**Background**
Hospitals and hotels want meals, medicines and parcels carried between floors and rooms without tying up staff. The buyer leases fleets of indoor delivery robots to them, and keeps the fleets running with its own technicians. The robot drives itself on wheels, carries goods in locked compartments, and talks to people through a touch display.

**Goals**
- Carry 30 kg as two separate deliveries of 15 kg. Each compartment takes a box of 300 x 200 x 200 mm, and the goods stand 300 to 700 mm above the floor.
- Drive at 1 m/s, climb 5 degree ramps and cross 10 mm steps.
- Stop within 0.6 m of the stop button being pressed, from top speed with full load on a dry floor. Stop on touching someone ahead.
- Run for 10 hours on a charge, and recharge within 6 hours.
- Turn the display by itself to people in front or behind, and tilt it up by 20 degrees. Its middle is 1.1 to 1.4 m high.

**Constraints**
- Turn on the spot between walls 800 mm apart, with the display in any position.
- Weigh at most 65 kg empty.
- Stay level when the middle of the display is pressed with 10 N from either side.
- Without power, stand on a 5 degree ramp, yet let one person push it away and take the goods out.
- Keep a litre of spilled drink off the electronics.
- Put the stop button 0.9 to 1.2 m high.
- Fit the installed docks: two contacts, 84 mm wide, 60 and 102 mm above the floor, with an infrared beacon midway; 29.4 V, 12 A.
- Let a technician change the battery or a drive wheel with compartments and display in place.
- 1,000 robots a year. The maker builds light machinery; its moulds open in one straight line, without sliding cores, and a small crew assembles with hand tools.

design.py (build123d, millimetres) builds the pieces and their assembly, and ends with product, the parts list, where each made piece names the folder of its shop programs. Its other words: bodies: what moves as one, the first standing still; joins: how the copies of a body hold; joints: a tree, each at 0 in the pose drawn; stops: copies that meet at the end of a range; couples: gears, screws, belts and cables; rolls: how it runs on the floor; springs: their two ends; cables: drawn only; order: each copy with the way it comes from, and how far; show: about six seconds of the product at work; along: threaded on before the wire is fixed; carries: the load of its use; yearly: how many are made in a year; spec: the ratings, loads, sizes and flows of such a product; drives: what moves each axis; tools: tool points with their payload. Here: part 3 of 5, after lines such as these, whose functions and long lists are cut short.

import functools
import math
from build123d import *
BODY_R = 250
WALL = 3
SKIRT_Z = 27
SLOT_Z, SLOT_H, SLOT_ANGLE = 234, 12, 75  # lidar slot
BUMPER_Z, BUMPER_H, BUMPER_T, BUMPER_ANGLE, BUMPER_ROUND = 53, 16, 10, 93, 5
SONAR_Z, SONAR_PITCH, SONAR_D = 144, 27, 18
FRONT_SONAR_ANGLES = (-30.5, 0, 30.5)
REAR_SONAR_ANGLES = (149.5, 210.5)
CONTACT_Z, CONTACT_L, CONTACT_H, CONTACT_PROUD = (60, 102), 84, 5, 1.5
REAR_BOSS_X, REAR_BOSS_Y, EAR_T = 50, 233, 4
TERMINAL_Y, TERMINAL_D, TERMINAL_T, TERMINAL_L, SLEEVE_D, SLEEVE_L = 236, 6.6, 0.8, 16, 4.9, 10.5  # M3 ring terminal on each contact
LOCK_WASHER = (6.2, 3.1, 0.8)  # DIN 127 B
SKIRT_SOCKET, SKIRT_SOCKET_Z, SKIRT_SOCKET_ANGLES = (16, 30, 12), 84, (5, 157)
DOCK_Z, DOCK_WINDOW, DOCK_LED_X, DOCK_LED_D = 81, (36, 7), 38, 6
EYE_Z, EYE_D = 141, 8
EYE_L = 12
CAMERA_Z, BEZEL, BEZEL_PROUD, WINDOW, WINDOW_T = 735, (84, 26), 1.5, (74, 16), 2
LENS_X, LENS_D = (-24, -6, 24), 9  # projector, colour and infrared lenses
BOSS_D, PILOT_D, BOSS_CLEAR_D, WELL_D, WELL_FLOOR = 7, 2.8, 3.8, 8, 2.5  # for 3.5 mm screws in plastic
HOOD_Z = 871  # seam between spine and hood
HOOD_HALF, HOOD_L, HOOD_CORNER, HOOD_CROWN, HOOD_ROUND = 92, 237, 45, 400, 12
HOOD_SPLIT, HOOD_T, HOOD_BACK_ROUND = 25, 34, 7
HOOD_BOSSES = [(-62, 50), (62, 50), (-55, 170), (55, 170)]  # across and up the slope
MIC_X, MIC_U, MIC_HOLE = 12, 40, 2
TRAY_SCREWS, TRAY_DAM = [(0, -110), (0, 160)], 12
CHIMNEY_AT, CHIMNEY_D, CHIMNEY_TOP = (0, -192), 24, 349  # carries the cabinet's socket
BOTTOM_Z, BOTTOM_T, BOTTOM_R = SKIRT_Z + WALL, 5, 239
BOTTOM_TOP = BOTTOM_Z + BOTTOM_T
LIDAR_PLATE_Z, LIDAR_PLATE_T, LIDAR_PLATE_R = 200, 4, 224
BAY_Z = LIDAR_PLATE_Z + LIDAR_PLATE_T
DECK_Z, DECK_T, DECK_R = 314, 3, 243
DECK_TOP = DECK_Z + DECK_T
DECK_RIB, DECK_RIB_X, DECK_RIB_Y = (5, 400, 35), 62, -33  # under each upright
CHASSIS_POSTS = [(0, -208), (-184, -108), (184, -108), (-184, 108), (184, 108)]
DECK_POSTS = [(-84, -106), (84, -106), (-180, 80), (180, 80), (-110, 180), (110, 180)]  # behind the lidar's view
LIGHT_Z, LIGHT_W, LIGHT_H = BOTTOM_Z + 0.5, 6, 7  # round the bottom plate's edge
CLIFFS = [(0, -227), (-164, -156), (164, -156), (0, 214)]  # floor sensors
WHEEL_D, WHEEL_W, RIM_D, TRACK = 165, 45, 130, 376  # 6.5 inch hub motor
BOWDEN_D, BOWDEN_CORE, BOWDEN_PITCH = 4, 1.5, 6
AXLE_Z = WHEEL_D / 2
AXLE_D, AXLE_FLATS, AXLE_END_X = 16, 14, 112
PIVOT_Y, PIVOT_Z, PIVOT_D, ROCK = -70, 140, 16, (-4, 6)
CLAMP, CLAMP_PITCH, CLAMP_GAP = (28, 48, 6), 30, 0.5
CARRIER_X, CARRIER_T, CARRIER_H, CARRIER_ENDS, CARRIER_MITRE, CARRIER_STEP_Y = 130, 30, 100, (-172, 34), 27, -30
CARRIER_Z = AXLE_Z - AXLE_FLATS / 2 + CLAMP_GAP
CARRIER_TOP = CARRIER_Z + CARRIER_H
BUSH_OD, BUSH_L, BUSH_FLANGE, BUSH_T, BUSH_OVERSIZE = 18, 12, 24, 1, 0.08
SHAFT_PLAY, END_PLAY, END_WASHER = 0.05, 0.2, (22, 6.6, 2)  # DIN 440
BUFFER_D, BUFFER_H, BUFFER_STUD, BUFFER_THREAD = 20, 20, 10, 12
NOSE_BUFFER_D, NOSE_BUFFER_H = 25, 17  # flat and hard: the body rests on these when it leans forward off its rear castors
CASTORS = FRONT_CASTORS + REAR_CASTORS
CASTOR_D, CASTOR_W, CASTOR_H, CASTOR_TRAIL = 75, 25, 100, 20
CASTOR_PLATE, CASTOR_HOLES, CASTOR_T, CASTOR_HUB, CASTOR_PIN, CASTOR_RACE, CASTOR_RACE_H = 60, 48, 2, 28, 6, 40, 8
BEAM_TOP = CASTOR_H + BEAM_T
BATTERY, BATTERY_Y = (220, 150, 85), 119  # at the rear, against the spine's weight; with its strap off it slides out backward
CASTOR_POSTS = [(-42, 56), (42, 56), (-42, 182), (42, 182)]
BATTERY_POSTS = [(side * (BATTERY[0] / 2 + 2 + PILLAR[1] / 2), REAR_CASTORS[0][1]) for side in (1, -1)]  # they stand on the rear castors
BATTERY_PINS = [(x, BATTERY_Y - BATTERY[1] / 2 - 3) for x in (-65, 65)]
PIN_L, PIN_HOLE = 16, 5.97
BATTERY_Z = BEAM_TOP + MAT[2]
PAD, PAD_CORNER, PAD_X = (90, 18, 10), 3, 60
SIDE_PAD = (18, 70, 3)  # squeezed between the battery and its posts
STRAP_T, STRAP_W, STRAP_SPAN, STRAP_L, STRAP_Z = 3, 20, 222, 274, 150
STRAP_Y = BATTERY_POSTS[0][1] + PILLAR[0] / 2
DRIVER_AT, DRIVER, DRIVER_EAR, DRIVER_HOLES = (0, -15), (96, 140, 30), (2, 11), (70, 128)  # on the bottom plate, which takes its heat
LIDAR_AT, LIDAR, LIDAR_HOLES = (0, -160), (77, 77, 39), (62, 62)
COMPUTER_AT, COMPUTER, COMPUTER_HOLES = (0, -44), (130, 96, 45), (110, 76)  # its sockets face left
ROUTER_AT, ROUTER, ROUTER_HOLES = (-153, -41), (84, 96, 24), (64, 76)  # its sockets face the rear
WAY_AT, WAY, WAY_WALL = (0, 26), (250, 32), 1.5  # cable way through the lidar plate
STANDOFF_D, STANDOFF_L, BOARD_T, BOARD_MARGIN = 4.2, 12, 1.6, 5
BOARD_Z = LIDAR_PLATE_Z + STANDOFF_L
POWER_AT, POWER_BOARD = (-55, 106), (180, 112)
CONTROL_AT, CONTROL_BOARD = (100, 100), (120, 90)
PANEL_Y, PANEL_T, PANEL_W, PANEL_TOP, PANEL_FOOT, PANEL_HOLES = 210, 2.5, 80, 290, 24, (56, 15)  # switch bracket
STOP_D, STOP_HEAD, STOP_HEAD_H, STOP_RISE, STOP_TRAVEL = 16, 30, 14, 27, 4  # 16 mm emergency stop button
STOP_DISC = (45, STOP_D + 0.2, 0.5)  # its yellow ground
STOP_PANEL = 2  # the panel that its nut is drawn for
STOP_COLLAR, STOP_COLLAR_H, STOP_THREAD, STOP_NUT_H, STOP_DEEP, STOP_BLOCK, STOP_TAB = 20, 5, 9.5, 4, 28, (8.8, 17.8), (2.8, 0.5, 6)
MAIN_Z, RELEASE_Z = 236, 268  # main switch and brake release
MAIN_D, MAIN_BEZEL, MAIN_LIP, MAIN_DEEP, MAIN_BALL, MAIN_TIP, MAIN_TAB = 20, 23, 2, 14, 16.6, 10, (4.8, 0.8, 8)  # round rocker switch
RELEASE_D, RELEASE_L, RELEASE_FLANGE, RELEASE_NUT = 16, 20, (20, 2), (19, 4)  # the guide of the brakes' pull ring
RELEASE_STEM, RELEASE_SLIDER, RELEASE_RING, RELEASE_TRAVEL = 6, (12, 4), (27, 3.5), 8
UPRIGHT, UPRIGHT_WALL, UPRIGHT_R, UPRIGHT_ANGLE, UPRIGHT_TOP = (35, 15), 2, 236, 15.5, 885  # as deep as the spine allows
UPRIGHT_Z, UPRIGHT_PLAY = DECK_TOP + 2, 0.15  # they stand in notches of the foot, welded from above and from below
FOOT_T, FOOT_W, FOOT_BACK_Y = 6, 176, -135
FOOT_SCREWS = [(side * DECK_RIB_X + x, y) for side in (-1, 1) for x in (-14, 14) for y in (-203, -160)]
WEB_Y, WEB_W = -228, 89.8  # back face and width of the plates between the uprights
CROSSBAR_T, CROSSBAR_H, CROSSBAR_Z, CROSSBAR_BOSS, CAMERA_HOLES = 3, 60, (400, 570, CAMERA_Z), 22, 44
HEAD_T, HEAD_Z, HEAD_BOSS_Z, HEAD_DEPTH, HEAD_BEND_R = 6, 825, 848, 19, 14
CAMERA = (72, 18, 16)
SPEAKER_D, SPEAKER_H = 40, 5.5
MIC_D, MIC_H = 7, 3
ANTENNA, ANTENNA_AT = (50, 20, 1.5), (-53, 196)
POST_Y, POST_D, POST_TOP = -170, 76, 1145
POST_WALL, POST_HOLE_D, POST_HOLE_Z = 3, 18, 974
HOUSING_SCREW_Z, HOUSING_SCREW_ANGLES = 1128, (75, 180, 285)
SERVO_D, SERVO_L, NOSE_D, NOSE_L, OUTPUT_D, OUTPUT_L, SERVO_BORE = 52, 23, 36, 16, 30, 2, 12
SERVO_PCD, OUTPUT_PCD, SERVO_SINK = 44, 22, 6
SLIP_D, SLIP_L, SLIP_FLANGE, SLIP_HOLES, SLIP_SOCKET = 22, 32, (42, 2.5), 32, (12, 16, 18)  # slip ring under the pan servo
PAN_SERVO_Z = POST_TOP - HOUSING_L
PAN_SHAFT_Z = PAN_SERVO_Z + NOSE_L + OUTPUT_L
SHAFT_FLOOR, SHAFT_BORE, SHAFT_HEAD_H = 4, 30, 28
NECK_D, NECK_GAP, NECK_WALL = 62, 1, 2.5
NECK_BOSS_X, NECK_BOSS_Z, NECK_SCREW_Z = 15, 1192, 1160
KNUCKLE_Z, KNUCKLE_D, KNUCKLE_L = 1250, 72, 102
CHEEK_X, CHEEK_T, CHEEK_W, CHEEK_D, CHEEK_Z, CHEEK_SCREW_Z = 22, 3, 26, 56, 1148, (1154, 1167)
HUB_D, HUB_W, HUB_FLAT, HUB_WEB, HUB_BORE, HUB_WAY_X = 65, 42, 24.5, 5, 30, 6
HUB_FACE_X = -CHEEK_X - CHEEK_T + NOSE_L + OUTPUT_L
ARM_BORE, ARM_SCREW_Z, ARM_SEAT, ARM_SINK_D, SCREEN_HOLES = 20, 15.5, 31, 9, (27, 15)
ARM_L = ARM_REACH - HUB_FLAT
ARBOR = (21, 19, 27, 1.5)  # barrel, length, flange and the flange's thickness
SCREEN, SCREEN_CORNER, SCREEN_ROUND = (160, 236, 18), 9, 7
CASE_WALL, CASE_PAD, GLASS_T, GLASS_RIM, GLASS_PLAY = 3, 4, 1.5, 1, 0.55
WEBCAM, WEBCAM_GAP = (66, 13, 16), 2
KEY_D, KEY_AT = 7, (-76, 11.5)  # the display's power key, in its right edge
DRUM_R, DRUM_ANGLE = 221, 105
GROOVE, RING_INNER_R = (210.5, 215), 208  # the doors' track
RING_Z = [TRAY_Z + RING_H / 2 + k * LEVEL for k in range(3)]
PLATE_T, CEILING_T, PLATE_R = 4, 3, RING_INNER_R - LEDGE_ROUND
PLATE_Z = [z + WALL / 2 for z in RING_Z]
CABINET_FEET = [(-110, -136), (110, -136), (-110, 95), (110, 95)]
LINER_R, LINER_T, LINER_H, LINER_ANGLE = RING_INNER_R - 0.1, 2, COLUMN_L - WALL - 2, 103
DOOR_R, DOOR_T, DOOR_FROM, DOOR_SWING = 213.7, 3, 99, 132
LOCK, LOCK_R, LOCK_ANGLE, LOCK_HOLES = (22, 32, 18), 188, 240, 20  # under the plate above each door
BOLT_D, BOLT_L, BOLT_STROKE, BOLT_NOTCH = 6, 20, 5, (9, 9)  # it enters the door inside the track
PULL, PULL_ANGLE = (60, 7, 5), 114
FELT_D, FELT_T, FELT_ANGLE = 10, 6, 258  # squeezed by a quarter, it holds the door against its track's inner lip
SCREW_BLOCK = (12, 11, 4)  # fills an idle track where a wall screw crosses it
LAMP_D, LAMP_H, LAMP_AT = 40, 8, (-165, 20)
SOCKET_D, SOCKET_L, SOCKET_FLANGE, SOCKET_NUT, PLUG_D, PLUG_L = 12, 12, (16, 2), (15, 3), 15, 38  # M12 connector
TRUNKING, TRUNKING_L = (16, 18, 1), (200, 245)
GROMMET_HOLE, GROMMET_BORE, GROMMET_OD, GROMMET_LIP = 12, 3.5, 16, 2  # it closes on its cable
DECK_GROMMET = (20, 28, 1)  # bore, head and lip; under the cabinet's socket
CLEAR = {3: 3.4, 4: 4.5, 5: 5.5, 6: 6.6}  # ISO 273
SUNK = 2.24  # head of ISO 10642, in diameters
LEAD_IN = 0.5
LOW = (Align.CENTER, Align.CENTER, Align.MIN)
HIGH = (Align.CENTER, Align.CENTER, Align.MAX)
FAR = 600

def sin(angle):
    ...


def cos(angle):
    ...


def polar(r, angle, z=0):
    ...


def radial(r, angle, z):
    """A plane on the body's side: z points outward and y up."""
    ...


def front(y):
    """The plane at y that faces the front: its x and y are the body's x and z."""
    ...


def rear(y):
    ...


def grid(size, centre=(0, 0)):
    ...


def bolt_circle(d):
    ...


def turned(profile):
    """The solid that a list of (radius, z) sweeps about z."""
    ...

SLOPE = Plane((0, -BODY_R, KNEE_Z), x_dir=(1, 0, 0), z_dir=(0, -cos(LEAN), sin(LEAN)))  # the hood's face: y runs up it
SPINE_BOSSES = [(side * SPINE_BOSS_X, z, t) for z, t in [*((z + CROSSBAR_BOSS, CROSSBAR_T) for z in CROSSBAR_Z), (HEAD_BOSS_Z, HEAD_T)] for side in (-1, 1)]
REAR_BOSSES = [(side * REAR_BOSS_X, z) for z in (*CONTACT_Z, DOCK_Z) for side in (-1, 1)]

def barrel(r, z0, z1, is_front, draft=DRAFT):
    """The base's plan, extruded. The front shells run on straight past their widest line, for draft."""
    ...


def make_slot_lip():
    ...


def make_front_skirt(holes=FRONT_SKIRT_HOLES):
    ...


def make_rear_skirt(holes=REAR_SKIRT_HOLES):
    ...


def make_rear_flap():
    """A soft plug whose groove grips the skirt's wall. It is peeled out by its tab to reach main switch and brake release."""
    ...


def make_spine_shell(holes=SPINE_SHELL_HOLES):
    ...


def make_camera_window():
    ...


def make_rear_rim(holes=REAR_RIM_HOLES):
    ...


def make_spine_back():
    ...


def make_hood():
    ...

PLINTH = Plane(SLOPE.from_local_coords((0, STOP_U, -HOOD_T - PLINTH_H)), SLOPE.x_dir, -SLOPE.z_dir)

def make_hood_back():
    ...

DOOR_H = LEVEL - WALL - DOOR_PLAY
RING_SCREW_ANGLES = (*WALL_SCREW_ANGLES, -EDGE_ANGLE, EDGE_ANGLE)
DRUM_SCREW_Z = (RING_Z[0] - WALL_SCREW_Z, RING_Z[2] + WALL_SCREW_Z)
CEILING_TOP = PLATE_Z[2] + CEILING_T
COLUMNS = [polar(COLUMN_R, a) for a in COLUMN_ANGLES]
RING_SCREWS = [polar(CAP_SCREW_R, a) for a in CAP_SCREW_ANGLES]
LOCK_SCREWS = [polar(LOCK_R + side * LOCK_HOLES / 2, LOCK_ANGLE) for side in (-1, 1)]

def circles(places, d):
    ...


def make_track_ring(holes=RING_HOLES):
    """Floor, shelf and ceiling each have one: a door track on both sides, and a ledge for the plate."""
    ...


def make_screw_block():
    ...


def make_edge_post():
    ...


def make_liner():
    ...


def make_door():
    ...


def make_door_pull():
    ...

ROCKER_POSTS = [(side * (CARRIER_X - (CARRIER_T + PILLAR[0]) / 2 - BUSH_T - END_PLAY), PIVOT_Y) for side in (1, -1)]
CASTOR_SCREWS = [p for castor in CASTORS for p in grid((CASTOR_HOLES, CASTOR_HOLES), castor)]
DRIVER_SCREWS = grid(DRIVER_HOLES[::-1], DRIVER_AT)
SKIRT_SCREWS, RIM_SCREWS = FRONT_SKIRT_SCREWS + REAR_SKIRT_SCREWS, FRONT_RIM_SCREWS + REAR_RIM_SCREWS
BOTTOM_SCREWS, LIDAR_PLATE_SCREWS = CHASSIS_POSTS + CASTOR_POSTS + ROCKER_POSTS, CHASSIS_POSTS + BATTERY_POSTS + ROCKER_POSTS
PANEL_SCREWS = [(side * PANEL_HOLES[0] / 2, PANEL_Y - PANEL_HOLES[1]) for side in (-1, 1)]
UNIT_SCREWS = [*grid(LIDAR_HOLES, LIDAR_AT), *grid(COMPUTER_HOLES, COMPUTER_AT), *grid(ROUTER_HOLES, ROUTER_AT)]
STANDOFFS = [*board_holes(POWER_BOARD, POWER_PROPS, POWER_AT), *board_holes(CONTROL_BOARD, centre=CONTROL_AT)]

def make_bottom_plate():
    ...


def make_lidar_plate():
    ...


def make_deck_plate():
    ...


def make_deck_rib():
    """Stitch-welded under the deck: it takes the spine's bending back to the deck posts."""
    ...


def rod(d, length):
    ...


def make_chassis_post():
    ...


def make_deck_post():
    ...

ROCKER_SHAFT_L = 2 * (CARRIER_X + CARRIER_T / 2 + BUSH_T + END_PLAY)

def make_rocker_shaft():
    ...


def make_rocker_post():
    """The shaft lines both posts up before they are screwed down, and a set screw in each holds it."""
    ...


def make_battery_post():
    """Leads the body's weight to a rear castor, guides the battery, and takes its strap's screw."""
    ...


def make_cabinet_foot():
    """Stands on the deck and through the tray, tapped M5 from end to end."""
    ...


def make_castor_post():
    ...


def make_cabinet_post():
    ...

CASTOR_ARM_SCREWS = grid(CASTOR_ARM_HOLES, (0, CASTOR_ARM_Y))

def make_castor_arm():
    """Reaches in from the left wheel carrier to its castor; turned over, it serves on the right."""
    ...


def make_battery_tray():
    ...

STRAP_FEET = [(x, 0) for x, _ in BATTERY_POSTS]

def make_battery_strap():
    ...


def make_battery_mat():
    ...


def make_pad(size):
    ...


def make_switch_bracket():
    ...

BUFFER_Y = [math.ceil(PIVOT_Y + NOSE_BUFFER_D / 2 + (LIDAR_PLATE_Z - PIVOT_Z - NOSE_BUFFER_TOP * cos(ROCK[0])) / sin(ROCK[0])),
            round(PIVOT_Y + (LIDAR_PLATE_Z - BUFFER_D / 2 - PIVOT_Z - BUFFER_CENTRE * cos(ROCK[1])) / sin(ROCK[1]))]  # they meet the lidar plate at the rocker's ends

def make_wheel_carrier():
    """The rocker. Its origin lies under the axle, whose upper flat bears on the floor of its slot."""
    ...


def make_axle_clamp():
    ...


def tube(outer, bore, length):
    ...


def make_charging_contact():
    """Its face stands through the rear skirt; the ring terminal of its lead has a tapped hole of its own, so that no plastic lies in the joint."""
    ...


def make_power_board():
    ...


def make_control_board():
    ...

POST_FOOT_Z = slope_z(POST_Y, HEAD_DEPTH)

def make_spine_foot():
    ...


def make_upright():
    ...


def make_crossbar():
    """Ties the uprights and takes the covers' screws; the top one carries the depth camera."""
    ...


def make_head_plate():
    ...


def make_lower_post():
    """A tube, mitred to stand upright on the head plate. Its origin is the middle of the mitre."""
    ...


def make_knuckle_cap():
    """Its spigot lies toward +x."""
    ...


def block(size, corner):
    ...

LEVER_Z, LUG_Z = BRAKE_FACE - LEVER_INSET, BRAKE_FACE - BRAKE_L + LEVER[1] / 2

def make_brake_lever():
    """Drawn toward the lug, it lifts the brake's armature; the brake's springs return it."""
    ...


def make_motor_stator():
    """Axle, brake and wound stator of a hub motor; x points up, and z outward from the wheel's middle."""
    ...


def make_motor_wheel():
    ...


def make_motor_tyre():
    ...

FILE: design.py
def make_castor_plate():
    floor = 2 * CASTOR_T + CASTOR_RACE_H
    with BuildPart() as plate:
        add(block((CASTOR_PLATE, CASTOR_PLATE, CASTOR_T), 5).moved(Pos(0, 0, -CASTOR_T)))
        with GridLocations(CASTOR_HOLES, CASTOR_HOLES, 2, 2):
            Hole(3.1)
        add(turned([(0, -CASTOR_T), (0, -floor - 2), (3.6, -floor - 2), (5.8, -floor - 0.2), (4, -floor - 0.2), (4, -5.6), (18.4, -5.6), (14.4, -CASTOR_T)]))  # upper race and king pin
    return plate.part


def make_castor_fork():
    top, axle = -CASTOR_T - CASTOR_RACE_H, CASTOR_D / 2 - CASTOR_H
    with BuildPart() as fork:
        with BuildSketch(Plane.YZ):
            with Locations((0, top - CASTOR_H)):
                RectangleRounded(CASTOR_HUB + 2 * CASTOR_T, 2 * CASTOR_H, 2.5 * CASTOR_T)
                RectangleRounded(CASTOR_HUB, 2 * CASTOR_H - 2 * CASTOR_T, 1.5 * CASTOR_T, mode=Mode.SUBTRACT)
        extrude(amount=2 * CASTOR_D, both=True)
        with BuildSketch(Plane.XZ):
            Polygon((CASTOR_RACE / 2, top), (-CASTOR_RACE / 2, top), (-CASTOR_TRAIL - 8, axle), (-CASTOR_TRAIL - 4, axle - 7), (5 - CASTOR_TRAIL, axle - 7), (CASTOR_RACE / 2, top - CASTOR_RACE_H), align=None)
        extrude(amount=CASTOR_D, both=True, mode=Mode.INTERSECT)
        with Locations((0, 0, top)):
            Cone(CASTOR_RACE / 2, 0.46 * CASTOR_RACE, CASTOR_RACE_H / 2, align=LOW)  # lower race
            Cylinder(4.1, 3 * CASTOR_RACE_H, mode=Mode.SUBTRACT)
        with Locations(Location((-CASTOR_TRAIL, 0, axle), (90, 0, 0))):
            Cylinder(CASTOR_PIN / 2, CASTOR_HUB + 2 * CASTOR_T + CASTOR_PIN)
    return fork.part


def make_castor_wheel():
    with BuildPart() as wheel:
        with Locations(Location((-CASTOR_TRAIL, 0, CASTOR_D / 2 - CASTOR_H), (90, 0, 0))):
            Cylinder(CASTOR_D / 2, CASTOR_W)
            fillet(wheel.edges().filter_by(GeomType.CIRCLE), 3)
            Cylinder(7.5, CASTOR_HUB - 0.4)
            Cylinder(CASTOR_PIN / 2 + 0.1, 2 * CASTOR_HUB, mode=Mode.SUBTRACT)
    return wheel.part


def make_rocker_bush():
    bore, r, low = PIVOT_D / 2 + 0.03, (BUSH_OD + BUSH_OVERSIZE) / 2, BUSH_T - BUSH_L
    return turned([(bore, low), (r - 0.4, low), (r, low + 0.8), (r, 0), (BUSH_FLANGE / 2, 0), (BUSH_FLANGE / 2, BUSH_T), (bore, BUSH_T)])


def make_nose_buffer():
    with BuildPart() as buffer:
        Cylinder(NOSE_BUFFER_D / 2, NOSE_BUFFER_H, align=LOW)
        Cylinder(3, BUFFER_STUD, align=HIGH)
    return buffer.part


def make_rocker_buffer():
    with BuildPart() as buffer:
        Cylinder(BUFFER_D / 2, BUFFER_H - BUFFER_D / 2, align=LOW)
        with Locations((0, 0, BUFFER_H - BUFFER_D / 2)):
            Sphere(BUFFER_D / 2, 0, align=LOW)
        Cylinder(3, BUFFER_STUD, align=HIGH)
    return buffer.part


def make_battery():
    return block(BATTERY, 5)


def make_wheel_driver():
    w, length, h = DRIVER
    with BuildPart() as driver:
        add(block((w, length, DRIVER_EAR[0]), 3))
        add(block((w, length - 2 * DRIVER_EAR[1], h), 2))
        with Locations(*grid(DRIVER_HOLES)):
            Hole(CLEAR[4] / 2)
        with Locations((0, -25, h)):
            with GridLocations(7, 0, 8, 1):
                Box(4, 50, 8, align=HIGH, mode=Mode.SUBTRACT)  # cooling fins
    return driver.part


def cased_unit(size, screws, corner):
    """A unit with four M3 holes in its underside."""
    with BuildPart() as unit:
        add(block(size, corner))
        with Locations(*grid(screws)):
            Cylinder(1.5, 6, align=LOW, mode=Mode.SUBTRACT)
    return unit.part


def make_lidar():
    with BuildPart() as lidar:
        add(cased_unit((*LIDAR[:2], 18), LIDAR_HOLES, 8))
        Cylinder(LIDAR[0] / 2 - 3, LIDAR[2], align=LOW)
        fillet(lidar.edges().group_by(Axis.Z)[-1], 3)
    return lidar.part


def make_computer():
    with BuildPart() as computer:
        add(cased_unit(COMPUTER, COMPUTER_HOLES, 4))
        with Locations((0, 0, COMPUTER[2])):
            with GridLocations(8, 0, 15, 1):
                Box(5, FAR, 12, align=HIGH, mode=Mode.SUBTRACT)  # fanless: cooling fins
    return computer.part


def make_router():
    return cased_unit(ROUTER, ROUTER_HOLES, 4)


def make_depth_camera():
    with BuildPart() as camera:
        add(block(CAMERA, 6))
        with GridLocations(CAMERA_HOLES, 0, 2, 1):
            Cylinder(1.5, 6, align=LOW, mode=Mode.SUBTRACT)
        with Locations(*[(x, 0, CAMERA[2]) for x in LENS_X]):
            Cylinder(LENS_D / 2, 1, align=HIGH, mode=Mode.SUBTRACT)
    return camera.part


def make_speaker():
    r = SPEAKER_D / 2
    return turned([(0, 0), (8.5, 0), (8.5, 2), (r - 3.5, 2), (r - 3, 4.3), (r, 4.3), (r, SPEAKER_H), (r - 2.6, SPEAKER_H), (6, 3.2), (0, 4.5)])


def make_antenna():
    return block(ANTENNA, 2)


def make_sonar_pair():
    """A transmitter and a receiver on one housing; z = 0 is the skirt's outer face."""
    r = SONAR_D / 2 - 0.08
    with BuildPart() as sonar:
        with Locations((0, 0, -WALL - 12.3)):
            add(block((22, SONAR_PITCH + 24, 12), 5))
        with GridLocations(0, SONAR_PITCH, 1, 2):
            add(turned([(0, -WALL - 1), (r, -WALL - 1), (r, 0), (r - 0.6, 0.6), (r - 1.2, 0.6), (r - 1.2, -0.8), (r - 2.4, -0.8), (r - 2.4, 0.3), (0, 0.3)]))
    return sonar.part


def make_bumper():
    with BuildPart() as bumper:
        with BuildSketch(Plane((0, 0, 0), x_dir=polar(1, -BUMPER_ANGLE), z_dir=polar(1, -BUMPER_ANGLE - 90))) as section:
            with Locations((BODY_R + 0.1, BUMPER_Z)):
                Rectangle(BUMPER_T, BUMPER_H, align=(Align.MIN, Align.CENTER))
            fillet(section.vertices().group_by(Axis.X)[-1], BUMPER_ROUND)
        revolve(axis=Axis.Z, revolution_arc=2 * BUMPER_ANGLE)
        ends = bumper.faces().sort_by(Axis.Y)[-2:]
        fillet([e for end in ends for e in end.edges() if abs((e @ 0.5).X) > BODY_R + 1], BUMPER_ROUND - 1)
        add(barrel(BODY_R, 0, SLOT_Z, True), mode=Mode.SUBTRACT)
    return bumper.part


def make_light_ring():
    """It shines down between the bottom plate and the skirts."""
    with BuildPart() as ring:
        add(tube(2 * (BOTTOM_R + LIGHT_W), 2 * BOTTOM_R + 0.1, LIGHT_H))
        fillet(ring.edges().group_by(Axis.Z)[0].sort_by(SortBy.RADIUS)[-1], 2.5)
    return ring.part


def make_skirt_socket():
    """z = 0 is its adhesive back."""
    return block(SKIRT_SOCKET, 2)


def make_ring_terminal():
    """Its lead leaves along +x."""
    with BuildPart() as terminal:
        with BuildSketch():
            Circle(TERMINAL_D / 2)
            Rectangle(TERMINAL_L - SLEEVE_L + 1, TERMINAL_D / 2, align=(Align.MIN, Align.CENTER))
            Circle(1.6, mode=Mode.SUBTRACT)
        extrude(amount=TERMINAL_T)
        with Locations(Location((TERMINAL_L, 0, SLEEVE_D / 2 + 0.1), (0, 90, 0))):
            Cylinder(SLEEVE_D / 2, SLEEVE_L, align=HIGH)
    return terminal.part


def make_dock_sensor():
    """An infrared window between two lamps; z = 0 lies on the rear skirt's bosses."""
    reach = BODY_R - REAR_BOSS_Y
    with BuildPart() as sensor:
        with Locations((0, 0, -EAR_T)):
            add(block((2 * REAR_BOSS_X + 12, 14, EAR_T), 3))
        with GridLocations(2 * REAR_BOSS_X, 0, 2, 1):
            Hole(1.55)
        with BuildSketch():
            SlotOverall(*[side - 0.6 for side in DOCK_WINDOW])
        extrude(amount=reach)
        with GridLocations(2 * DOCK_LED_X, 0, 2, 1):
            Cylinder(DOCK_LED_D / 2 - 0.3, reach - 3, align=LOW)
    return sensor.part


def infrared_eye(t):
    """A distance sensor that looks along +z through a wall of t, whose outer face lies at z = 0."""
    r = EYE_D / 2 - 0.08
    return turned([(0, -EYE_L), (6, -EYE_L), (6, -t), (r, -t), (r, 0), (r - 1.5, 1), (0, 1)])


def make_stop_body():
    with BuildPart() as body:
        Cylinder(STOP_COLLAR / 2, STOP_COLLAR_H, align=LOW)
        fillet(body.edges().group_by(Axis.Z)[-1], 1.2)
        Cylinder(STOP_D / 2, STOP_THREAD, align=HIGH)
        with Locations((0, 0, STOP_COLLAR_H)):
            Cylinder(0.41 * STOP_D + 0.15, 2 * STOP_TRAVEL + 2, mode=Mode.SUBTRACT)  # the head's stem slides here
    return body.part


def make_stop_head():
    r = 0.19 * STOP_HEAD
    with BuildPart() as head:
        with Locations((0, 0, STOP_RISE)):
            Cylinder(STOP_HEAD / 2, STOP_HEAD_H, align=HIGH)
        fillet(head.edges().group_by(Axis.Z)[-1], STOP_HEAD_H / 2)
        fillet(head.edges().group_by(Axis.Z)[0], 1.5)
        with Locations((0, 0, STOP_COLLAR_H - 0.8)):
            Cylinder(0.41 * STOP_D, STOP_RISE - STOP_COLLAR_H - 2, align=LOW)
        with BuildSketch(Plane.XY.offset(STOP_RISE)):  # arrows that show the way to turn
            for a in (0, 120, 240):
                SlotArc(CenterArc((0, 0), r, a, 60), 0.035 * STOP_HEAD)
                with Locations(Location((r * cos(a), r * sin(a), 0), (0, 0, a + 30))):
                    RegularPolygon(0.07 * STOP_HEAD, 3)
        extrude(amount=-0.7, mode=Mode.SUBTRACT)
    return head.part


def make_stop_nut():
    with BuildPart() as nut:
        with Locations((0, 0, -STOP_PANEL - STOP_NUT_H / 2)):
            Cylinder(STOP_COLLAR / 2, STOP_NUT_H)
            with PolarLocations(STOP_COLLAR / 2, 12):
                Cylinder(1, STOP_NUT_H, mode=Mode.SUBTRACT)
            Cylinder(STOP_D / 2, STOP_NUT_H, mode=Mode.SUBTRACT)
    return nut.part


def make_stop_contacts():
    width, length = STOP_BLOCK
    with BuildPart() as contacts:
        with Locations((0, 0, -STOP_THREAD)):
            Box(STOP_COLLAR, STOP_COLLAR, 6, align=HIGH)  # coupling on the body's end
        fillet(contacts.edges().filter_by(Axis.Z), 2)
        with Locations((0, 0, -STOP_DEEP)):
            with GridLocations(width, 0, 2, 1):
                Box(width - 0.3, length, STOP_DEEP - STOP_THREAD - 6, align=LOW)
            with GridLocations(width, length - 1.6 * STOP_TAB[0], 2, 2):
                Box(*STOP_TAB, align=HIGH)
    return contacts.part


def make_main_switch():
    r, (tab_w, _, tab_l) = MAIN_D / 2 - 0.15, MAIN_TAB
    with BuildPart() as body:
        Cylinder(MAIN_BEZEL / 2, MAIN_LIP, align=LOW)
        fillet(body.edges().group_by(Axis.Z)[-1], MAIN_LIP / 2)
        Cylinder(r, MAIN_DEEP, align=HIGH)
        with BuildSketch(Plane.XZ):  # sprung wings, which grip the hole's back edge
            for s in (-1, 1):
                with BuildLine():
                    Polyline((s * (r - 1), 1 - PANEL_T), (s * (r + 0.15), 1 - PANEL_T), (s * (r + 0.9), -1 - PANEL_T), (s * (r - 0.2), 1 - MAIN_DEEP), (s * (r - 1), 1 - MAIN_DEEP), close=True)
                make_face()
        extrude(amount=2.5, both=True)
        Sphere(MAIN_BALL / 2 + 0.2, mode=Mode.SUBTRACT)  # the rocker's seat
        for y in (-3.5, 3.5):
            with Locations((0, y, -MAIN_DEEP)):
                Box(*MAIN_TAB, align=HIGH)
            with Locations(Location((0, y, 3 - MAIN_DEEP - tab_l), (90, 0, 0))):
                Cylinder(tab_w / 6, 2, mode=Mode.SUBTRACT)
    return body.part


def make_main_rocker():
    r, up = MAIN_BALL / 2, MAIN_LIP - 0.2
    with BuildPart() as rocker:
        with Locations(Location((0, 0, 0), (MAIN_TIP, 0, 0))):
            Sphere(r)
            with Locations((0, 0, -r / 2)):
                Box(2 * r, 2 * r, r, align=HIGH, mode=Mode.SUBTRACT)
            for side, align in ((1, Align.MIN), (-1, Align.MAX)):
                with Locations(Location((0, 0, up), (side * MAIN_TIP, 0, 0))):
                    Box(3 * r, 3 * r, 2 * r, align=(Align.CENTER, align, Align.MIN), mode=Mode.SUBTRACT)
            with Locations(Location((0, 0, up), (MAIN_TIP, 0, 0)) * Pos(0, r / 2)):
                Box(r / 12, r / 3, 0.4, mode=Mode.SUBTRACT)  # on
            with Locations(Location((0, 0, up), (-MAIN_TIP, 0, 0)) * Pos(0, -r / 2)):
                Torus(r / 6, r / 24, mode=Mode.SUBTRACT)  # off
    return rocker.part


SLIDER_Z = WALL - RELEASE_L


def make_release_guide():
    """z = 0 lies on the panel. Two sheaths end on its floor, and their cores on the slider inside it."""
    (flange, t), r, stem, bore, top = RELEASE_FLANGE, RELEASE_D / 2, RELEASE_STEM / 2 + 0.05, RELEASE_SLIDER[0] / 2 + 0.05, SLIDER_Z + RELEASE_SLIDER[1] + RELEASE_TRAVEL
    with BuildPart() as guide:
        add(turned([(0, -RELEASE_L), (r - LEAD_IN, -RELEASE_L), (r, LEAD_IN - RELEASE_L), (r, 0), (flange / 2, 0), (flange / 2, t), (stem, t), (stem, top), (bore, top), (bore, SLIDER_Z), (0, SLIDER_Z)]))
        with Locations((0, 0, SLIDER_Z)):
            with GridLocations(BOWDEN_PITCH, 0, 2, 1):
                Cylinder(BOWDEN_CORE / 2 + 0.25, WALL, align=HIGH, mode=Mode.SUBTRACT)
    return guide.part


def make_release_pull():
    """Its ring takes a finger, or the hook of a towing strap."""
    (d, wire), foot = RELEASE_RING, RELEASE_FLANGE[1] + 1
    with BuildPart() as pull:
        with Locations((0, 0, SLIDER_Z)):
            Cylinder(RELEASE_SLIDER[0] / 2, RELEASE_SLIDER[1], align=LOW)
            Cylinder(RELEASE_STEM / 2, foot + wire + 1 - SLIDER_Z, align=LOW)
        with Locations(Location((0, 0, foot + d / 2), (90, 0, 0))):
            Torus((d - wire) / 2, wire / 2)
    return pull.part


SLIP_SCREWS = [(side * SLIP_HOLES / 2, 0) for side in (-1, 1)]


def make_servo_case():
    """z = 0 is its mounting shoulder; the gearbox's nose points to +z."""
    bore, r = SERVO_BORE / 2 + 2.05, SERVO_D / 2
    with BuildPart() as case:
        add(turned([(bore, -SERVO_L), (r - 1, -SERVO_L), (r, 1 - SERVO_L), (r, 0), (NOSE_D / 2, 0), (NOSE_D / 2, NOSE_L - 0.2), (OUTPUT_D / 2 + 0.05, NOSE_L - 0.2), (OUTPUT_D / 2 + 0.05, NOSE_L - 6.05), (bore, NOSE_L - 6.05)]))
        with Locations(*[Location((x, y, -SERVO_L), (180, 0, 0)) for x, y in bolt_circle(SERVO_PCD)]):
            CounterBoreHole(1.6, 3, SERVO_SINK, SERVO_L)
        with Locations(*[(*p, -SERVO_L) for p in SLIP_SCREWS]):
            Cylinder(1.5, 7, align=LOW, mode=Mode.SUBTRACT)
    return case.part


def make_servo_output():
    bore, face = SERVO_BORE / 2, NOSE_L + OUTPUT_L
    with BuildPart() as output:
        add(turned([(bore, -SERVO_L), (bore + 2, -SERVO_L), (bore + 2, NOSE_L - 6), (OUTPUT_D / 2, NOSE_L - 6), (OUTPUT_D / 2, face), (bore, face)]))
        with Locations(*[(x, y, face) for x, y in bolt_circle(OUTPUT_PCD)]):
            Cylinder(1.5, 7, align=HIGH, mode=Mode.SUBTRACT)
    return output.part


def make_slip_ring():
    """z = 0 lies on the servo's back; the keyed socket on its front takes the spine's two leads."""
    with BuildPart() as ring:
        with BuildSketch():
            SlotOverall(SLIP_FLANGE[0], SLIP_D)
            add(circles(SLIP_SCREWS, CLEAR[3]), mode=Mode.SUBTRACT)
        extrude(amount=-SLIP_FLANGE[1])
        Cylinder(SLIP_D / 2 - 0.1, SLIP_L, align=HIGH)
        with Locations((0, 0, -SLIP_L)):
            Box(SLIP_SOCKET[0], SLIP_D / 2 + SLIP_SOCKET[1], SLIP_SOCKET[2], align=(Align.CENTER, Align.MAX, Align.MIN))
        Cylinder(SERVO_BORE / 2, SLIP_L / 2 + 0.1, align=HIGH, mode=Mode.SUBTRACT)
        Cylinder(SERVO_BORE / 2 + 2.5, 0.5, align=HIGH, mode=Mode.SUBTRACT)
    return ring.part


def make_slip_rotor():
    """Its rubber sleeve grips the servo's bore."""
    r = SERVO_BORE / 2
    return turned([(0, -SLIP_L / 2), (r - 0.05, -SLIP_L / 2), (r - 0.05, 0), (r + 0.04, 0), (r + 0.04, r - 1), (r - 0.5, r), (0, r)])


def make_post_grommet():
    """Lines the lower post's hole; about the post's axis, at the hole's height."""
    with BuildPart() as grommet:
        with Locations(front(0)):
            add(tube(POST_HOLE_D + 2, POST_HOLE_D - 3, POST_D))
        with Locations((0, 0, -POST_HOLE_D)):
            add(tube(POST_D + 2, POST_D - 2 * POST_WALL - 2, 2 * POST_HOLE_D), mode=Mode.INTERSECT)
        with Locations((0, 0, POST_FOOT_Z - POST_HOLE_Z)):
            add(make_lower_post(), mode=Mode.SUBTRACT)
    return grommet.part


def make_inner_ring(size):
    return tube(size[0] + 3.8, size[0], size[2])


def make_outer_ring(size):
    return tube(size[1], size[0] + 3.9, size[2])


def make_display_glass():
    return block((*[side - 2 * (GLASS_RIM + GLASS_PLAY) for side in SCREEN[:2]], GLASS_T), SCREEN_CORNER - GLASS_RIM)


def make_display_panel():
    """The 10.1 inch panel, with its computer on its back; z = 0 is the back of the glass."""
    with BuildPart() as panel:
        with Locations((0, 0, -4.5)):
            add(block((143, 228, 4.5), 4))
        with Locations((0, 70, -4.5)):
            Box(100, 60, 5, align=HIGH)
    return panel.part


def make_webcam():
    """Its z is the body's up, and its -y the front."""
    w, h, depth = WEBCAM
    with BuildPart() as webcam:
        with Locations((0, 0, WEBCAM_GAP)):
            Box(w, depth, h, align=LOW)
        fillet(webcam.edges().filter_by(Axis.Y), 4)
        Box(w - 22, 8, WEBCAM_GAP, align=LOW)
        Cylinder(2.9, CASE_WALL + 0.5, align=HIGH)
        with Locations(front(-depth / 2)):
            with Locations((0, WEBCAM_GAP + h / 2)):
                Cylinder(3.5, 1, mode=Mode.SUBTRACT)
    return webcam.part


def make_screen_key():
    r = KEY_D / 2 - 0.08
    return turned([(0, -CASE_WALL - 1), (r, -CASE_WALL - 1), (r, 0.3), (r - 0.7, 0.8), (0, 0.8)])


def make_microphone():
    return turned([(0, 0), (0, -MIC_H), (MIC_D / 2, -MIC_H), (MIC_D / 2, 0)])


BOLT_TIP = GROOVE[1] - 0.5 - LOCK_R
LOCK_THREADS = [(0, side * LOCK_HOLES / 2) for side in (-1, 1)]


def make_lock_case():
    """It hangs from z = 0, and its bolt points to -y."""
    with BuildPart() as case:
        with Locations((0, 0, -LOCK[2])):
            add(block(LOCK, 2))
        with Locations(*LOCK_THREADS):
            Cylinder(1.5, 5.7, align=HIGH, mode=Mode.SUBTRACT)
        with Locations(radial(BOLT_TIP, 0, -LOCK[2] / 2)):
            Cylinder(BOLT_D / 2 + 0.05, BOLT_L + BOLT_STROKE, align=HIGH, mode=Mode.SUBTRACT)
    return case.part


def make_lock_bolt():
    with BuildPart() as bolt:
        with Locations(radial(BOLT_TIP - BOLT_L, 0, -LOCK[2] / 2)):
            add(rod(BOLT_D, BOLT_L))
    return bolt.part


def make_deck_socket():
    """z = 0 is the underside of the panel."""
    r, (flange, t) = SOCKET_D / 2, SOCKET_FLANGE
    return turned([(0, -t), (flange / 2, -t), (flange / 2, 0), (r, 0), (r, SOCKET_L), (0, SOCKET_L)])


def make_panel_nut(d, flats, height):
    with BuildPart() as nut:
        with BuildSketch():
            RegularPolygon(flats / 2, 6, major_radius=False)
            Circle(d / 2, mode=Mode.SUBTRACT)
        extrude(amount=height)
    return nut.part


PLUG_GRIP = SOCKET_L - WALL - SOCKET_NUT[1]


def make_cabinet_plug():
    r = PLUG_D / 2
    return turned([(0, PLUG_GRIP), (SOCKET_D / 2, PLUG_GRIP), (SOCKET_D / 2, 0), (r, 0), (r, 0.7 * PLUG_L), (r - 3, PLUG_L), (0, PLUG_L)])


def make_trunking(length):
    width, depth, wall = TRUNKING
    with BuildPart() as trunking:
        with BuildSketch():
            RectangleRounded(width, depth, 2 * wall)
            RectangleRounded(width - 2 * wall, depth - 2 * wall, wall, mode=Mode.SUBTRACT)
        extrude(amount=length)
    return trunking.part


def make_lamp():
    r = LAMP_D / 2
    return turned([(0, 0), (0, -LAMP_H), (r - 4, -LAMP_H), (r, 3 - LAMP_H), (r, 0)])


def make_grommet(t, hole_d, bore_d, head_d, lip):
    """For a plate that lies from z = 0 up to t; its tapered lip is pushed through from above."""
    bore, r, head = bore_d / 2, hole_d / 2, head_d / 2
    return turned([(bore, -lip), (r - 0.5, -lip), (r + 0.7, -0.4), (r + 0.7, 0), (r, 0), (r, t), (head, t), (head, t + lip / 2), (head - lip / 2, t + lip), (bore, t + lip)])


def make_edge_guard():
    """A rubber strip that is pushed onto the edge of the lidar plate's cable way, from z = 0 up."""
    with BuildPart() as guard:
        for z, height, grow in ((-WAY_WALL, WAY_WALL, 0.7), (0, LIDAR_PLATE_T, 0), (LIDAR_PLATE_T, WAY_WALL, 2.5)):
            with BuildSketch(Plane.XY.offset(z)):
                SlotOverall(*[side + 2 * grow for side in WAY])
                SlotOverall(*[side - 2 * WAY_WALL for side in WAY], mode=Mode.SUBTRACT)
            extrude(amount=height)
    return guard.part


def make_felt_pad():
    return turned([(0, 0), (FELT_D / 2, 0), (FELT_D / 2, FELT_T), (0, FELT_T)])


def make_stud(d, length):
    return turned([(0, 0), (d / 2, 0), (d / 2, LEAD_IN - length), (d / 2 - LEAD_IN, -length), (0, -length)])


@functools.cache
def make_screw(standard, d, length):
    """The origin is the middle of the face that bears on the work, or of a countersunk head's top."""
    r = d / 2
    head, drive, sides = {
        "ISO4762": ([(r, 0), ({3: 2.75, 5: 4.25, 6: 5}.get(d), 0), ({3: 2.75, 5: 4.25, 6: 5}.get(d), d), (0, d)], 0.8 * d, 6),
        "ISO7380": ([(r, 0), (min(0.95 * d, 5.25), 0), (min(0.95 * d, 5.25), 0.08 * d), (0.75 * d, 0.3 * d), (0.4 * d, 0.55 * d), (0, 0.55 * d)], 0.63 * d, 6),
        "ISO10642": ([(r, r - SUNK * r), (SUNK * r, 0), (0, 0)], 0.63 * d, 6),
        "ISO4026": ([(r, 0), (0, 0)], 0.5 * d, 6),
        "TAPPING": ([(r, 0), (0.94 * d, 0), (0.94 * d, 0.48 * d), (0.64 * d, 0.83 * d), (0, 0.83 * d)], 0.7 * d, 4),
        "WOOD": ([(r, -r), (d, 0), (0, 0)], 0.6 * d, 4),
    }[standard]
    tip = [(0.1 * d, -length), (r, 0.8 * d - length)] if sides == 4 else [(0.4 * d, -length), (r, 0.1 * d - length)]
    with BuildPart() as screw:
        add(turned([(0, -length), *tip, *head]))
        with BuildSketch(Plane.XY.offset(head[-1][1])):
            RegularPolygon(drive / 2, sides, major_radius=sides == 4)
        extrude(amount=-0.35 * d, mode=Mode.SUBTRACT)
    return screw.part


# ================================================================ places
FLIP = Rot(180, 0, 0)
SIDES = (1, -1)  # left, right


def above(points, z):
    return [Pos(p[0], p[1], z) for p in map(tuple, points)]


def below(points, z):
    return [place * FLIP for place in above(points, z)]


def on(plane, points):
    return [Location(plane) * Pos(*p) for p in points]


def on_post(r, angle, z):
    return Pos(0, POST_Y) * Location(radial(r, angle, z))


MOTORS = [Location(Plane((side * TRACK / 2, 0, AXLE_Z), x_dir=(0, 0, 1), z_dir=(side, 0, 0))) for side in SIDES]
CARRIERS = [(side * CARRIER_X, 0) for side in SIDES]

CLAMP_Z = AXLE_Z - AXLE_FLATS / 2 - CLAMP[2]
FORKS = [place * Rot(0, 0, -90) for place in above(CASTORS, CASTOR_H)]
PAN_SERVO = Pos(0, POST_Y, PAN_SERVO_Z)
TILT_SERVO = on_post(-CHEEK_X - CHEEK_T, 90, KNUCKLE_Z)
KNUCKLE = Pos(0, POST_Y, KNUCKLE_Z)
HUB = KNUCKLE * Rot(0, 90, 0)
AXLE_CHEEK = on_post(CHEEK_X + CHEEK_T, 90, KNUCKLE_Z)
ARM = Location(front(POST_Y - HUB_FLAT)) * Pos(0, KNUCKLE_Z)
CASE = ARM * Pos(0, 0, ARM_L)
GLASS = CASE * Pos(0, 0, SCREEN[2] - GLASS_T)
STOP = Location(PLINTH) * Pos(0, 0, STOP_DISC[2])
MAIN, RELEASE = on(rear(PANEL_Y), [(0, MAIN_Z), (0, RELEASE_Z)])
SHAFT_ENDS = [Pos(0, PIVOT_Y) * Location(radial(ROCKER_SHAFT_L / 2, side * 90, PIVOT_Z)) for side in SIDES]
BUSHES = [Pos(x, PIVOT_Y) * Location(radial(CARRIER_T / 2, side * 90, PIVOT_Z)) for x, _ in CARRIERS for side in SIDES]
PADS = [*[Location((side * PAD_X, BATTERY_Y, BATTERY_Z + BATTERY[2]), (0, 0, 90)) for side in SIDES], Location(rear(BATTERY_Y + BATTERY[1] / 2)) * Pos(0, STRAP_Z)]
SIDE_PADS = [Location(Plane((side * BATTERY[0] / 2, BATTERY_POSTS[0][1], STRAP_Z), x_dir=(0, 1, 0), z_dir=(side, 0, 0))) for side in SIDES]
TERMINALS = [Pos(0, TERMINAL_Y, z + CONTACT_H / 2) for z in CONTACT_Z]
SKIRT_SOCKETS = [Location(radial(0.15 + WALL - BODY_R, a - 180, SKIRT_SOCKET_Z)) for a in SKIRT_SOCKET_ANGLES]
MICS = [Location(SLOPE) * Pos(0, MIC_U, -HOOD_CROWN) * Rot(0, math.degrees(side * MIC_X / (HOOD_CROWN - WALL)), 0) * Pos(0, 0, HOOD_CROWN - WALL - 0.1) for side in SIDES]
SLIP_RING = PAN_SERVO * Pos(0, 0, -SERVO_L)
LOCKS = [Location(polar(LOCK_R, LOCK_ANGLE, z), (0, 0, LOCK_ANGLE)) for z in PLATE_Z[1:]]
PLUG_Z = CHIMNEY_TOP + SOCKET_NUT[1]
TRUNKINGS = [Pos(0, TRUNKING[1] / 2 + LINER_T + 0.1 - LINER_R, z + 2) for z in (PLUG_Z + PLUG_L + 10, PLATE_Z[1] + PLATE_T + GROMMET_LIP)]
SPEAKER_Z = HOOD_Z + 4
PULLS = [Location(radial(DOOR_R, PULL_ANGLE, z + DOOR_H / 2)) * Rot(90, 90, 0) * Pos(0, 0, -PULL[2] / 2) for z in PLATE_Z[:2]]

SCREW_BLOCKS = [Location(radial((sum(GROOVE) - SCREW_BLOCK[2]) / 2, a, z)) * Rot(0, 0, turn) * Pos(0, WALL / 2) for z, turn in ((RING_Z[0], 180), (RING_Z[2], 0)) for a in RING_SCREW_ANGLES]

# Machine screws go in with medium-strength thread locker, but for those that bear on ABS, which it would craze; these have a nylon patch.
SCREWS = {  # name: standard, diameter, length, places
    "Bottom screw": ("ISO7380", 6, 16, below(BOTTOM_SCREWS, BOTTOM_Z)),
    "Lidar plate screw": ("ISO7380", 6, 16, above(LIDAR_PLATE_SCREWS, BAY_Z)),
    "Deck post screw": ("ISO7380", 6, 16, below(DECK_POSTS, LIDAR_PLATE_Z)),
    "Deck screw": ("ISO7380", 6, 16, above(DECK_POSTS, DECK_TOP)),
    "Beam screw": ("ISO10642", 6, 20, above(CASTOR_POSTS, BEAM_TOP)),
    "Battery post screw": ("ISO10642", 6, 20, below(BATTERY_POSTS, CASTOR_H)),
    "Castor arm screw": ("ISO7380", 6, 20, below([(x + dx, y) for x, _ in CARRIERS for dx, y in CASTOR_ARM_SCREWS], CASTOR_H)),
    "Rocker screw": ("ISO7380", 6, 16, [place * Pos(0, 0, END_WASHER[2]) for place in SHAFT_ENDS]),
    "Rocker set screw": ("ISO4026", 6, 6, on(front(PIVOT_Y - (PIVOT_D - SHAFT_PLAY) / 2 - 6), [(x, PIVOT_Z) for x, _ in ROCKER_POSTS])),
    "Castor screw": ("ISO7380", 6, 8, below(CASTOR_SCREWS, CASTOR_H - CASTOR_T)),
    "Strap screw": ("ISO7380", 6, 16, on(rear(STRAP_Y + STRAP_T), [(x, STRAP_Z) for x, _ in STRAP_FEET])),
    "Clamp screw": ("ISO4762", 6, 20, below([(x, side * CLAMP_PITCH / 2) for x, _ in CARRIERS for side in SIDES], CLAMP_Z)),
    "Driver screw": ("ISO7380", 4, 8, above(DRIVER_SCREWS, BOTTOM_TOP + DRIVER_EAR[0])),
    "Unit screw": ("ISO7380", 3, 8, below(UNIT_SCREWS, LIDAR_PLATE_Z)),
    "Board screw": ("ISO7380", 3, 6, above(STANDOFFS, BOARD_Z + BOARD_T)),
    "Bracket screw": ("ISO7380", 4, 8, above(PANEL_SCREWS, BAY_Z + PANEL_T)),
    "Skirt screw": ("ISO7380", 4, 8, below(SKIRT_SCREWS, SKIRT_Z)),
    "Rim screw": ("ISO7380", 4, 8, below(RIM_SCREWS, DECK_Z - WALL)),
    "Foot screw": ("ISO7380", 6, 8, below(FOOT_SCREWS, DECK_Z)),
    "Cabinet foot screw": ("ISO7380", 5, 12, below(CABINET_FEET, DECK_Z)),
    "Tray screw": ("ISO7380", 4, 6, above(TRAY_SCREWS, DECK_TOP + WELL_FLOOR)),
    "Cabinet screw": ("ISO10642", 5, 16, above(CABINET_FEET, PLATE_Z[0] + PLATE_T)),
    "Floor screw": ("ISO7380", 6, 16, below(COLUMNS, PLATE_Z[0])),
    "Ceiling screw": ("ISO7380", 6, 16, above(COLUMNS, CEILING_TOP)),
    "Ring screw": ("ISO7380", 3, 6, [place for z in PLATE_Z[:2] for place in below(RING_SCREWS, z - WALL)]),
    "Lock screw": ("ISO10642", 3, 8, above(LOCK_SCREWS, PLATE_Z[1] + PLATE_T) + above(LOCK_SCREWS, CEILING_TOP)),
    "Cap screw": ("TAPPING", 3.5, 16, below(RING_SCREWS, PLATE_Z[2] - WALL)),
    "Lower wall screw": ("WOOD", 3, 12, [Location(radial(DRUM_R, a, DRUM_SCREW_Z[0])) for a in RING_SCREW_ANGLES]),
    "Upper wall screw": ("WOOD", 3, 12, [Location(radial(DRUM_R, a, DRUM_SCREW_Z[1])) for a in RING_SCREW_ANGLES]),
    "Spine screw": ("TAPPING", 3.5, 16, on(rear(WEB_Y + WELL_FLOOR), [(x, z) for x, z, _ in SPINE_BOSSES])),
    "Hood screw": ("TAPPING", 3.5, 16, [Location(SLOPE) * p for p in below(HOOD_BOSSES, -HEAD_DEPTH - HEAD_T - WELL_FLOOR)]),
    "Contact screw": ("TAPPING", 2.9, 13, on(front(REAR_BOSS_Y - EAR_T), REAR_BOSSES)),
    "Terminal screw": ("ISO7380", 3, 6, [place * Pos(0, 0, TERMINAL_T + LOCK_WASHER[2]) for place in TERMINALS]),
    "Camera screw": ("ISO10642", 3, 8, on(rear(WEB_Y), [(side * CAMERA_HOLES / 2, CAMERA_Z) for side in SIDES])),
    "Housing screw": ("ISO10642", 3, 10, [on_post(POST_D / 2, a, HOUSING_SCREW_Z) for a in HOUSING_SCREW_ANGLES]),
    "Pan servo screw": ("ISO4762", 3, 25, [PAN_SERVO * p for p in below(bolt_circle(SERVO_PCD), SERVO_SINK - SERVO_L)]),
    "Slip ring screw": ("ISO7380", 3, 8, [SLIP_RING * p for p in below(SLIP_SCREWS, -SLIP_FLANGE[1])]),
    "Tilt servo screw": ("ISO4762", 3, 20, [TILT_SERVO * p for p in below(bolt_circle(SERVO_PCD), SERVO_SINK - SERVO_L)]),
    "Shaft screw": ("ISO4762", 3, 10, [Pos(0, POST_Y) * p for p in above(bolt_circle(OUTPUT_PCD), PAN_SHAFT_Z + SHAFT_FLOOR)]),
    "Hub screw": ("ISO4762", 3, 10, [HUB * p for p in above(bolt_circle(OUTPUT_PCD), HUB_FACE_X + HUB_WEB)]),
    "Cheek screw": ("ISO10642", 4, 10, [on_post(CHEEK_X + CHEEK_T, side * 90, z) for side in SIDES for z in CHEEK_SCREW_Z]),
    "Axle screw": ("ISO7380", 6, 30, [AXLE_CHEEK * Pos(0, 0, ARBOR[1])]),
    "Arm screw": ("ISO4762", 5, 40, [ARM * Pos(0, side * ARM_SCREW_Z, ARM_SEAT) for side in SIDES]),
    "Screen screw": ("ISO7380", 4, 12, [CASE * p for p in above(grid(SCREEN_HOLES), CASE_PAD)]),
    "Neck screw": ("TAPPING", 3.5, 16, on(rear(POST_Y + WELL_FLOOR), [(side * NECK_BOSS_X, NECK_BOSS_Z) for side in SIDES])),
    "Neck cover screw": ("ISO10642", 3, 8, [on_post(NECK_D / 2, 180, NECK_SCREW_Z)]),
}


def screws(name):
    *size, places = SCREWS[name]
    return [place * make_screw(*size) for place in places]


if __name__ == "__main__":
    chassis_post, deck_post, cabinet_post, cabinet_foot, deck_rib = make_chassis_post(), make_deck_post(), make_cabinet_post(), make_cabinet_foot(), make_deck_rib()
    castor_post, castor_plate, castor_fork, castor_wheel = make_castor_post(), make_castor_plate(), make_castor_fork(), make_castor_wheel()
    carrier, castor_arm, clamp, bush, buffer = make_wheel_carrier(), make_castor_arm(), make_axle_clamp(), make_rocker_bush(), make_rocker_buffer()
    rocker_post, battery_post, end_washer, lock_washer, terminal = make_rocker_post(), make_battery_post(), tube(*END_WASHER), tube(*LOCK_WASHER), make_ring_terminal()
    stator, wheel, tyre, servo_case, servo_output = make_motor_stator(), make_motor_wheel(), make_motor_tyre(), make_servo_case(), make_servo_output()
    upright, crossbar, knuckle_cap, sonar, contact, slot_lip = make_upright(), make_crossbar(), make_knuckle_cap(), make_sonar_pair(), make_charging_contact(), make_slot_lip()
    ring, liner, door, pull, edge_post, felt, lamp = make_track_ring(), make_liner(), make_door(), make_door_pull(), make_edge_post(), make_felt_pad(), make_lamp()
    lock_case, lock_bolt, cliff_sensor, skirt_socket, microphone = make_lock_case(), make_lock_bolt(), infrared_eye(BOTTOM_T), make_skirt_socket(), make_microphone()
    dowel, stud, standoff = rod(6, PIN_L), make_stud(6, 30), tube(STANDOFF_D, 3, STANDOFF_L)
    pad, side_pad, screw_block = make_pad(PAD), make_pad(SIDE_PAD), make_screw_block()
    brake_lever, nose_buffer = make_brake_lever(), make_nose_buffer()
    assembly = Compound(children=[
        Pos(0, 0, BOTTOM_Z) * make_bottom_plate(),  # Bottom plate-1
        *[place * castor_post for place in above(CASTOR_POSTS, BOTTOM_TOP)],  # Castor post
        *[place * castor_arm for place in (Pos(0, 0, CASTOR_H), Location((0, 0, BEAM_TOP), (0, 180, 0)))],  # Castor arm
        Pos(0, 0, CASTOR_H) * make_battery_tray(),  # Battery tray-1
        *[place * castor_plate for place in above(CASTORS, CASTOR_H)],  # Castor plate
        *[place * castor_fork for place in FORKS],  # Castor fork
        *[place * castor_wheel for place in FORKS],  # Castor wheel
        *[place * chassis_post for place in above(CHASSIS_POSTS, BOTTOM_TOP)],  # Chassis post
        *[place * rocker_post for place in above(ROCKER_POSTS, BOTTOM_TOP)],  # Rocker post
        SHAFT_ENDS[0] * FLIP * make_rocker_shaft(),  # Rocker shaft-1
        *[place * end_washer for place in SHAFT_ENDS],  # Rocker washer
        *[place * carrier for place in above(CARRIERS, CARRIER_Z)],  # Wheel carrier
        *[place * clamp for place in above(CARRIERS, CLAMP_Z)],  # Axle clamp
        *[place * bush for place in BUSHES],  # Rocker bush
        *[place * stator for place in MOTORS],  # Motor stator
        *[place * wheel for place in MOTORS],  # Motor wheel
        *[place * tyre for place in MOTORS],  # Motor tyre
        *[place * Pos(0, 0, LEVER_Z) * brake_lever for place in MOTORS],  # Brake lever
        *[Pos(x, BUFFER_Y[0], CARRIER_TOP) * nose_buffer for x, _ in CARRIERS],  # Nose buffer
        *[Pos(x, BUFFER_Y[1], CARRIER_TOP) * buffer for x, _ in CARRIERS],  # Rocker buffer
        *[place * Rot(0, 0, 90) * battery_post for place in above(BATTERY_POSTS, BEAM_TOP)],  # Battery post
        *[place * dowel for place in above(BATTERY_PINS, CASTOR_H)],  # Battery pin
        Pos(0, BATTERY_Y, BEAM_TOP) * make_battery_mat(),  # Battery mat-1
        Pos(0, BATTERY_Y, BATTERY_Z) * make_battery(),  # Battery-1
        *[place * pad for place in PADS],  # Battery pad
        *[place * side_pad for place in SIDE_PADS],  # Side pad
        Location(rear(STRAP_Y)) * Pos(0, STRAP_Z) * make_battery_strap(),  # Battery strap-1
        Location((*DRIVER_AT, BOTTOM_TOP), (0, 0, 90)) * make_wheel_driver(),  # Wheel driver-1
        Pos(0, 0, LIGHT_Z) * make_light_ring(),  # Light ring-1
        *[place * cliff_sensor for place in below(CLIFFS, BOTTOM_Z)],  # Cliff sensor
        Pos(0, 0, LIDAR_PLATE_Z) * make_lidar_plate(),  # Lidar plate-1
        Pos(*WAY_AT, LIDAR_PLATE_Z) * make_edge_guard(),  # Edge guard-1
        *[place * deck_post for place in above(DECK_POSTS, BAY_Z)],  # Deck post
        *[place * standoff for place in above(STANDOFFS, LIDAR_PLATE_Z)],  # Standoff
        Pos(*LIDAR_AT, BAY_Z) * make_lidar(),  # Lidar-1
        Pos(*COMPUTER_AT, BAY_Z) * make_computer(),  # Computer-1
        Pos(*ROUTER_AT, BAY_Z) * make_router(),  # Router-1
        Pos(*POWER_AT, BOARD_Z) * make_power_board(),  # Power board-1
        Pos(*CONTROL_AT, BOARD_Z) * make_control_board(),  # Control board-1
        Location((0, PANEL_Y, BAY_Z), (0, 0, 90)) * make_switch_bracket(),  # Switch bracket-1
        STOP * make_stop_body(),  # Stop switch-1
        STOP * make_stop_head(),  # Stop button-1
        STOP * Pos(0, 0, STOP_PANEL - WALL - STOP_DISC[2]) * make_stop_nut(),  # Stop nut-1
        Location(PLINTH) * tube(*STOP_DISC),  # Stop disc-1
        STOP * make_stop_contacts(),  # Stop contacts-1
        MAIN * make_main_switch(),  # Main switch-1
        MAIN * make_main_rocker(),  # Main rocker-1
        RELEASE * make_release_guide(),  # Release guide-1
        RELEASE * make_release_pull(),  # Release pull-1
        RELEASE * Pos(0, 0, -PANEL_T) * FLIP * make_panel_nut(RELEASE_D, *RELEASE_NUT),  # Release nut-1
        Pos(0, 0, DECK_Z) * make_deck_plate(),  # Deck plate-1
        *[Pos(side * DECK_RIB_X, DECK_RIB_Y, DECK_Z) * deck_rib for side in SIDES],  # Deck rib
        *[place * cabinet_foot for place in above(CABINET_FEET, DECK_TOP)],  # Cabinet foot
        Pos(0, 0, DECK_TOP) * make_spine_foot(),  # Spine foot-1
        Pos(*CHIMNEY_AT, DECK_Z) * make_grommet(DECK_T + FOOT_T, CHIMNEY_D, *DECK_GROMMET),  # Deck grommet-1
        *[Location(polar(UPRIGHT_R, side * UPRIGHT_ANGLE, UPRIGHT_Z), (0, 0, side * UPRIGHT_ANGLE)) * upright for side in SIDES],  # Upright
        *[place * crossbar for place in on(front(WEB_Y), [(0, z) for z in CROSSBAR_Z])],  # Crossbar
        Location() * make_head_plate(),  # Head plate-1
        Pos(0, POST_Y, POST_FOOT_Z) * make_lower_post(),  # Lower post-1
        Pos(0, POST_Y, POST_HOLE_Z) * make_post_grommet(),  # Post grommet-1
        Location(front(WEB_Y - CROSSBAR_T)) * Pos(0, CAMERA_Z) * make_depth_camera(),  # Depth camera-1
        Location(front(WEB_Y - HEAD_T)) * Pos(0, SPEAKER_Z) * make_speaker(),  # Speaker-1
        Location() * make_front_skirt(),  # Front skirt-1
        *[Pos(0, 0, z) * slot_lip for z in (SLOT_Z - SLOT_H / 2 - WALL, SLOT_Z + SLOT_H / 2)],  # Slot lip
        Location() * make_rear_skirt(),  # Rear skirt-1
        Location() * make_rear_flap(),  # Rear flap-1
        Location() * make_bumper(),  # Bumper-1
        *[Location(radial(BODY_R, a, SONAR_Z)) * sonar for a in FRONT_SONAR_ANGLES + REAR_SONAR_ANGLES],  # Sonar pair
        *[Pos(0, 0, z) * contact for z in CONTACT_Z],  # Charging contact
        *[place * terminal for place in TERMINALS],  # Ring terminal
        *[place * Pos(0, 0, TERMINAL_T) * lock_washer for place in TERMINALS],  # Terminal washer
        *[place * skirt_socket for place in SKIRT_SOCKETS],  # Skirt socket
        Location(rear(REAR_BOSS_Y)) * Pos(0, DOCK_Z) * make_dock_sensor(),  # Dock sensor-1
        Location(rear(BODY_R)) * Pos(0, EYE_Z) * infrared_eye(WALL + 0.1),  # Dock eye-1
        Location() * make_spine_shell(),  # Spine shell-1
        Location(front(WINDOW_T - BODY_R - BEZEL_PROUD)) * Pos(0, CAMERA_Z) * make_camera_window(),  # Camera window-1
        Location() * make_spine_back(),  # Spine back-1
        Location() * make_rear_rim(),  # Rear rim-1
        Location() * make_hood(),  # Hood-1
        Location() * make_hood_back(),  # Hood back-1
        Location(SLOPE) * Pos(*ANTENNA_AT, WALL - HOOD_T) * make_antenna(),  # Antenna-1
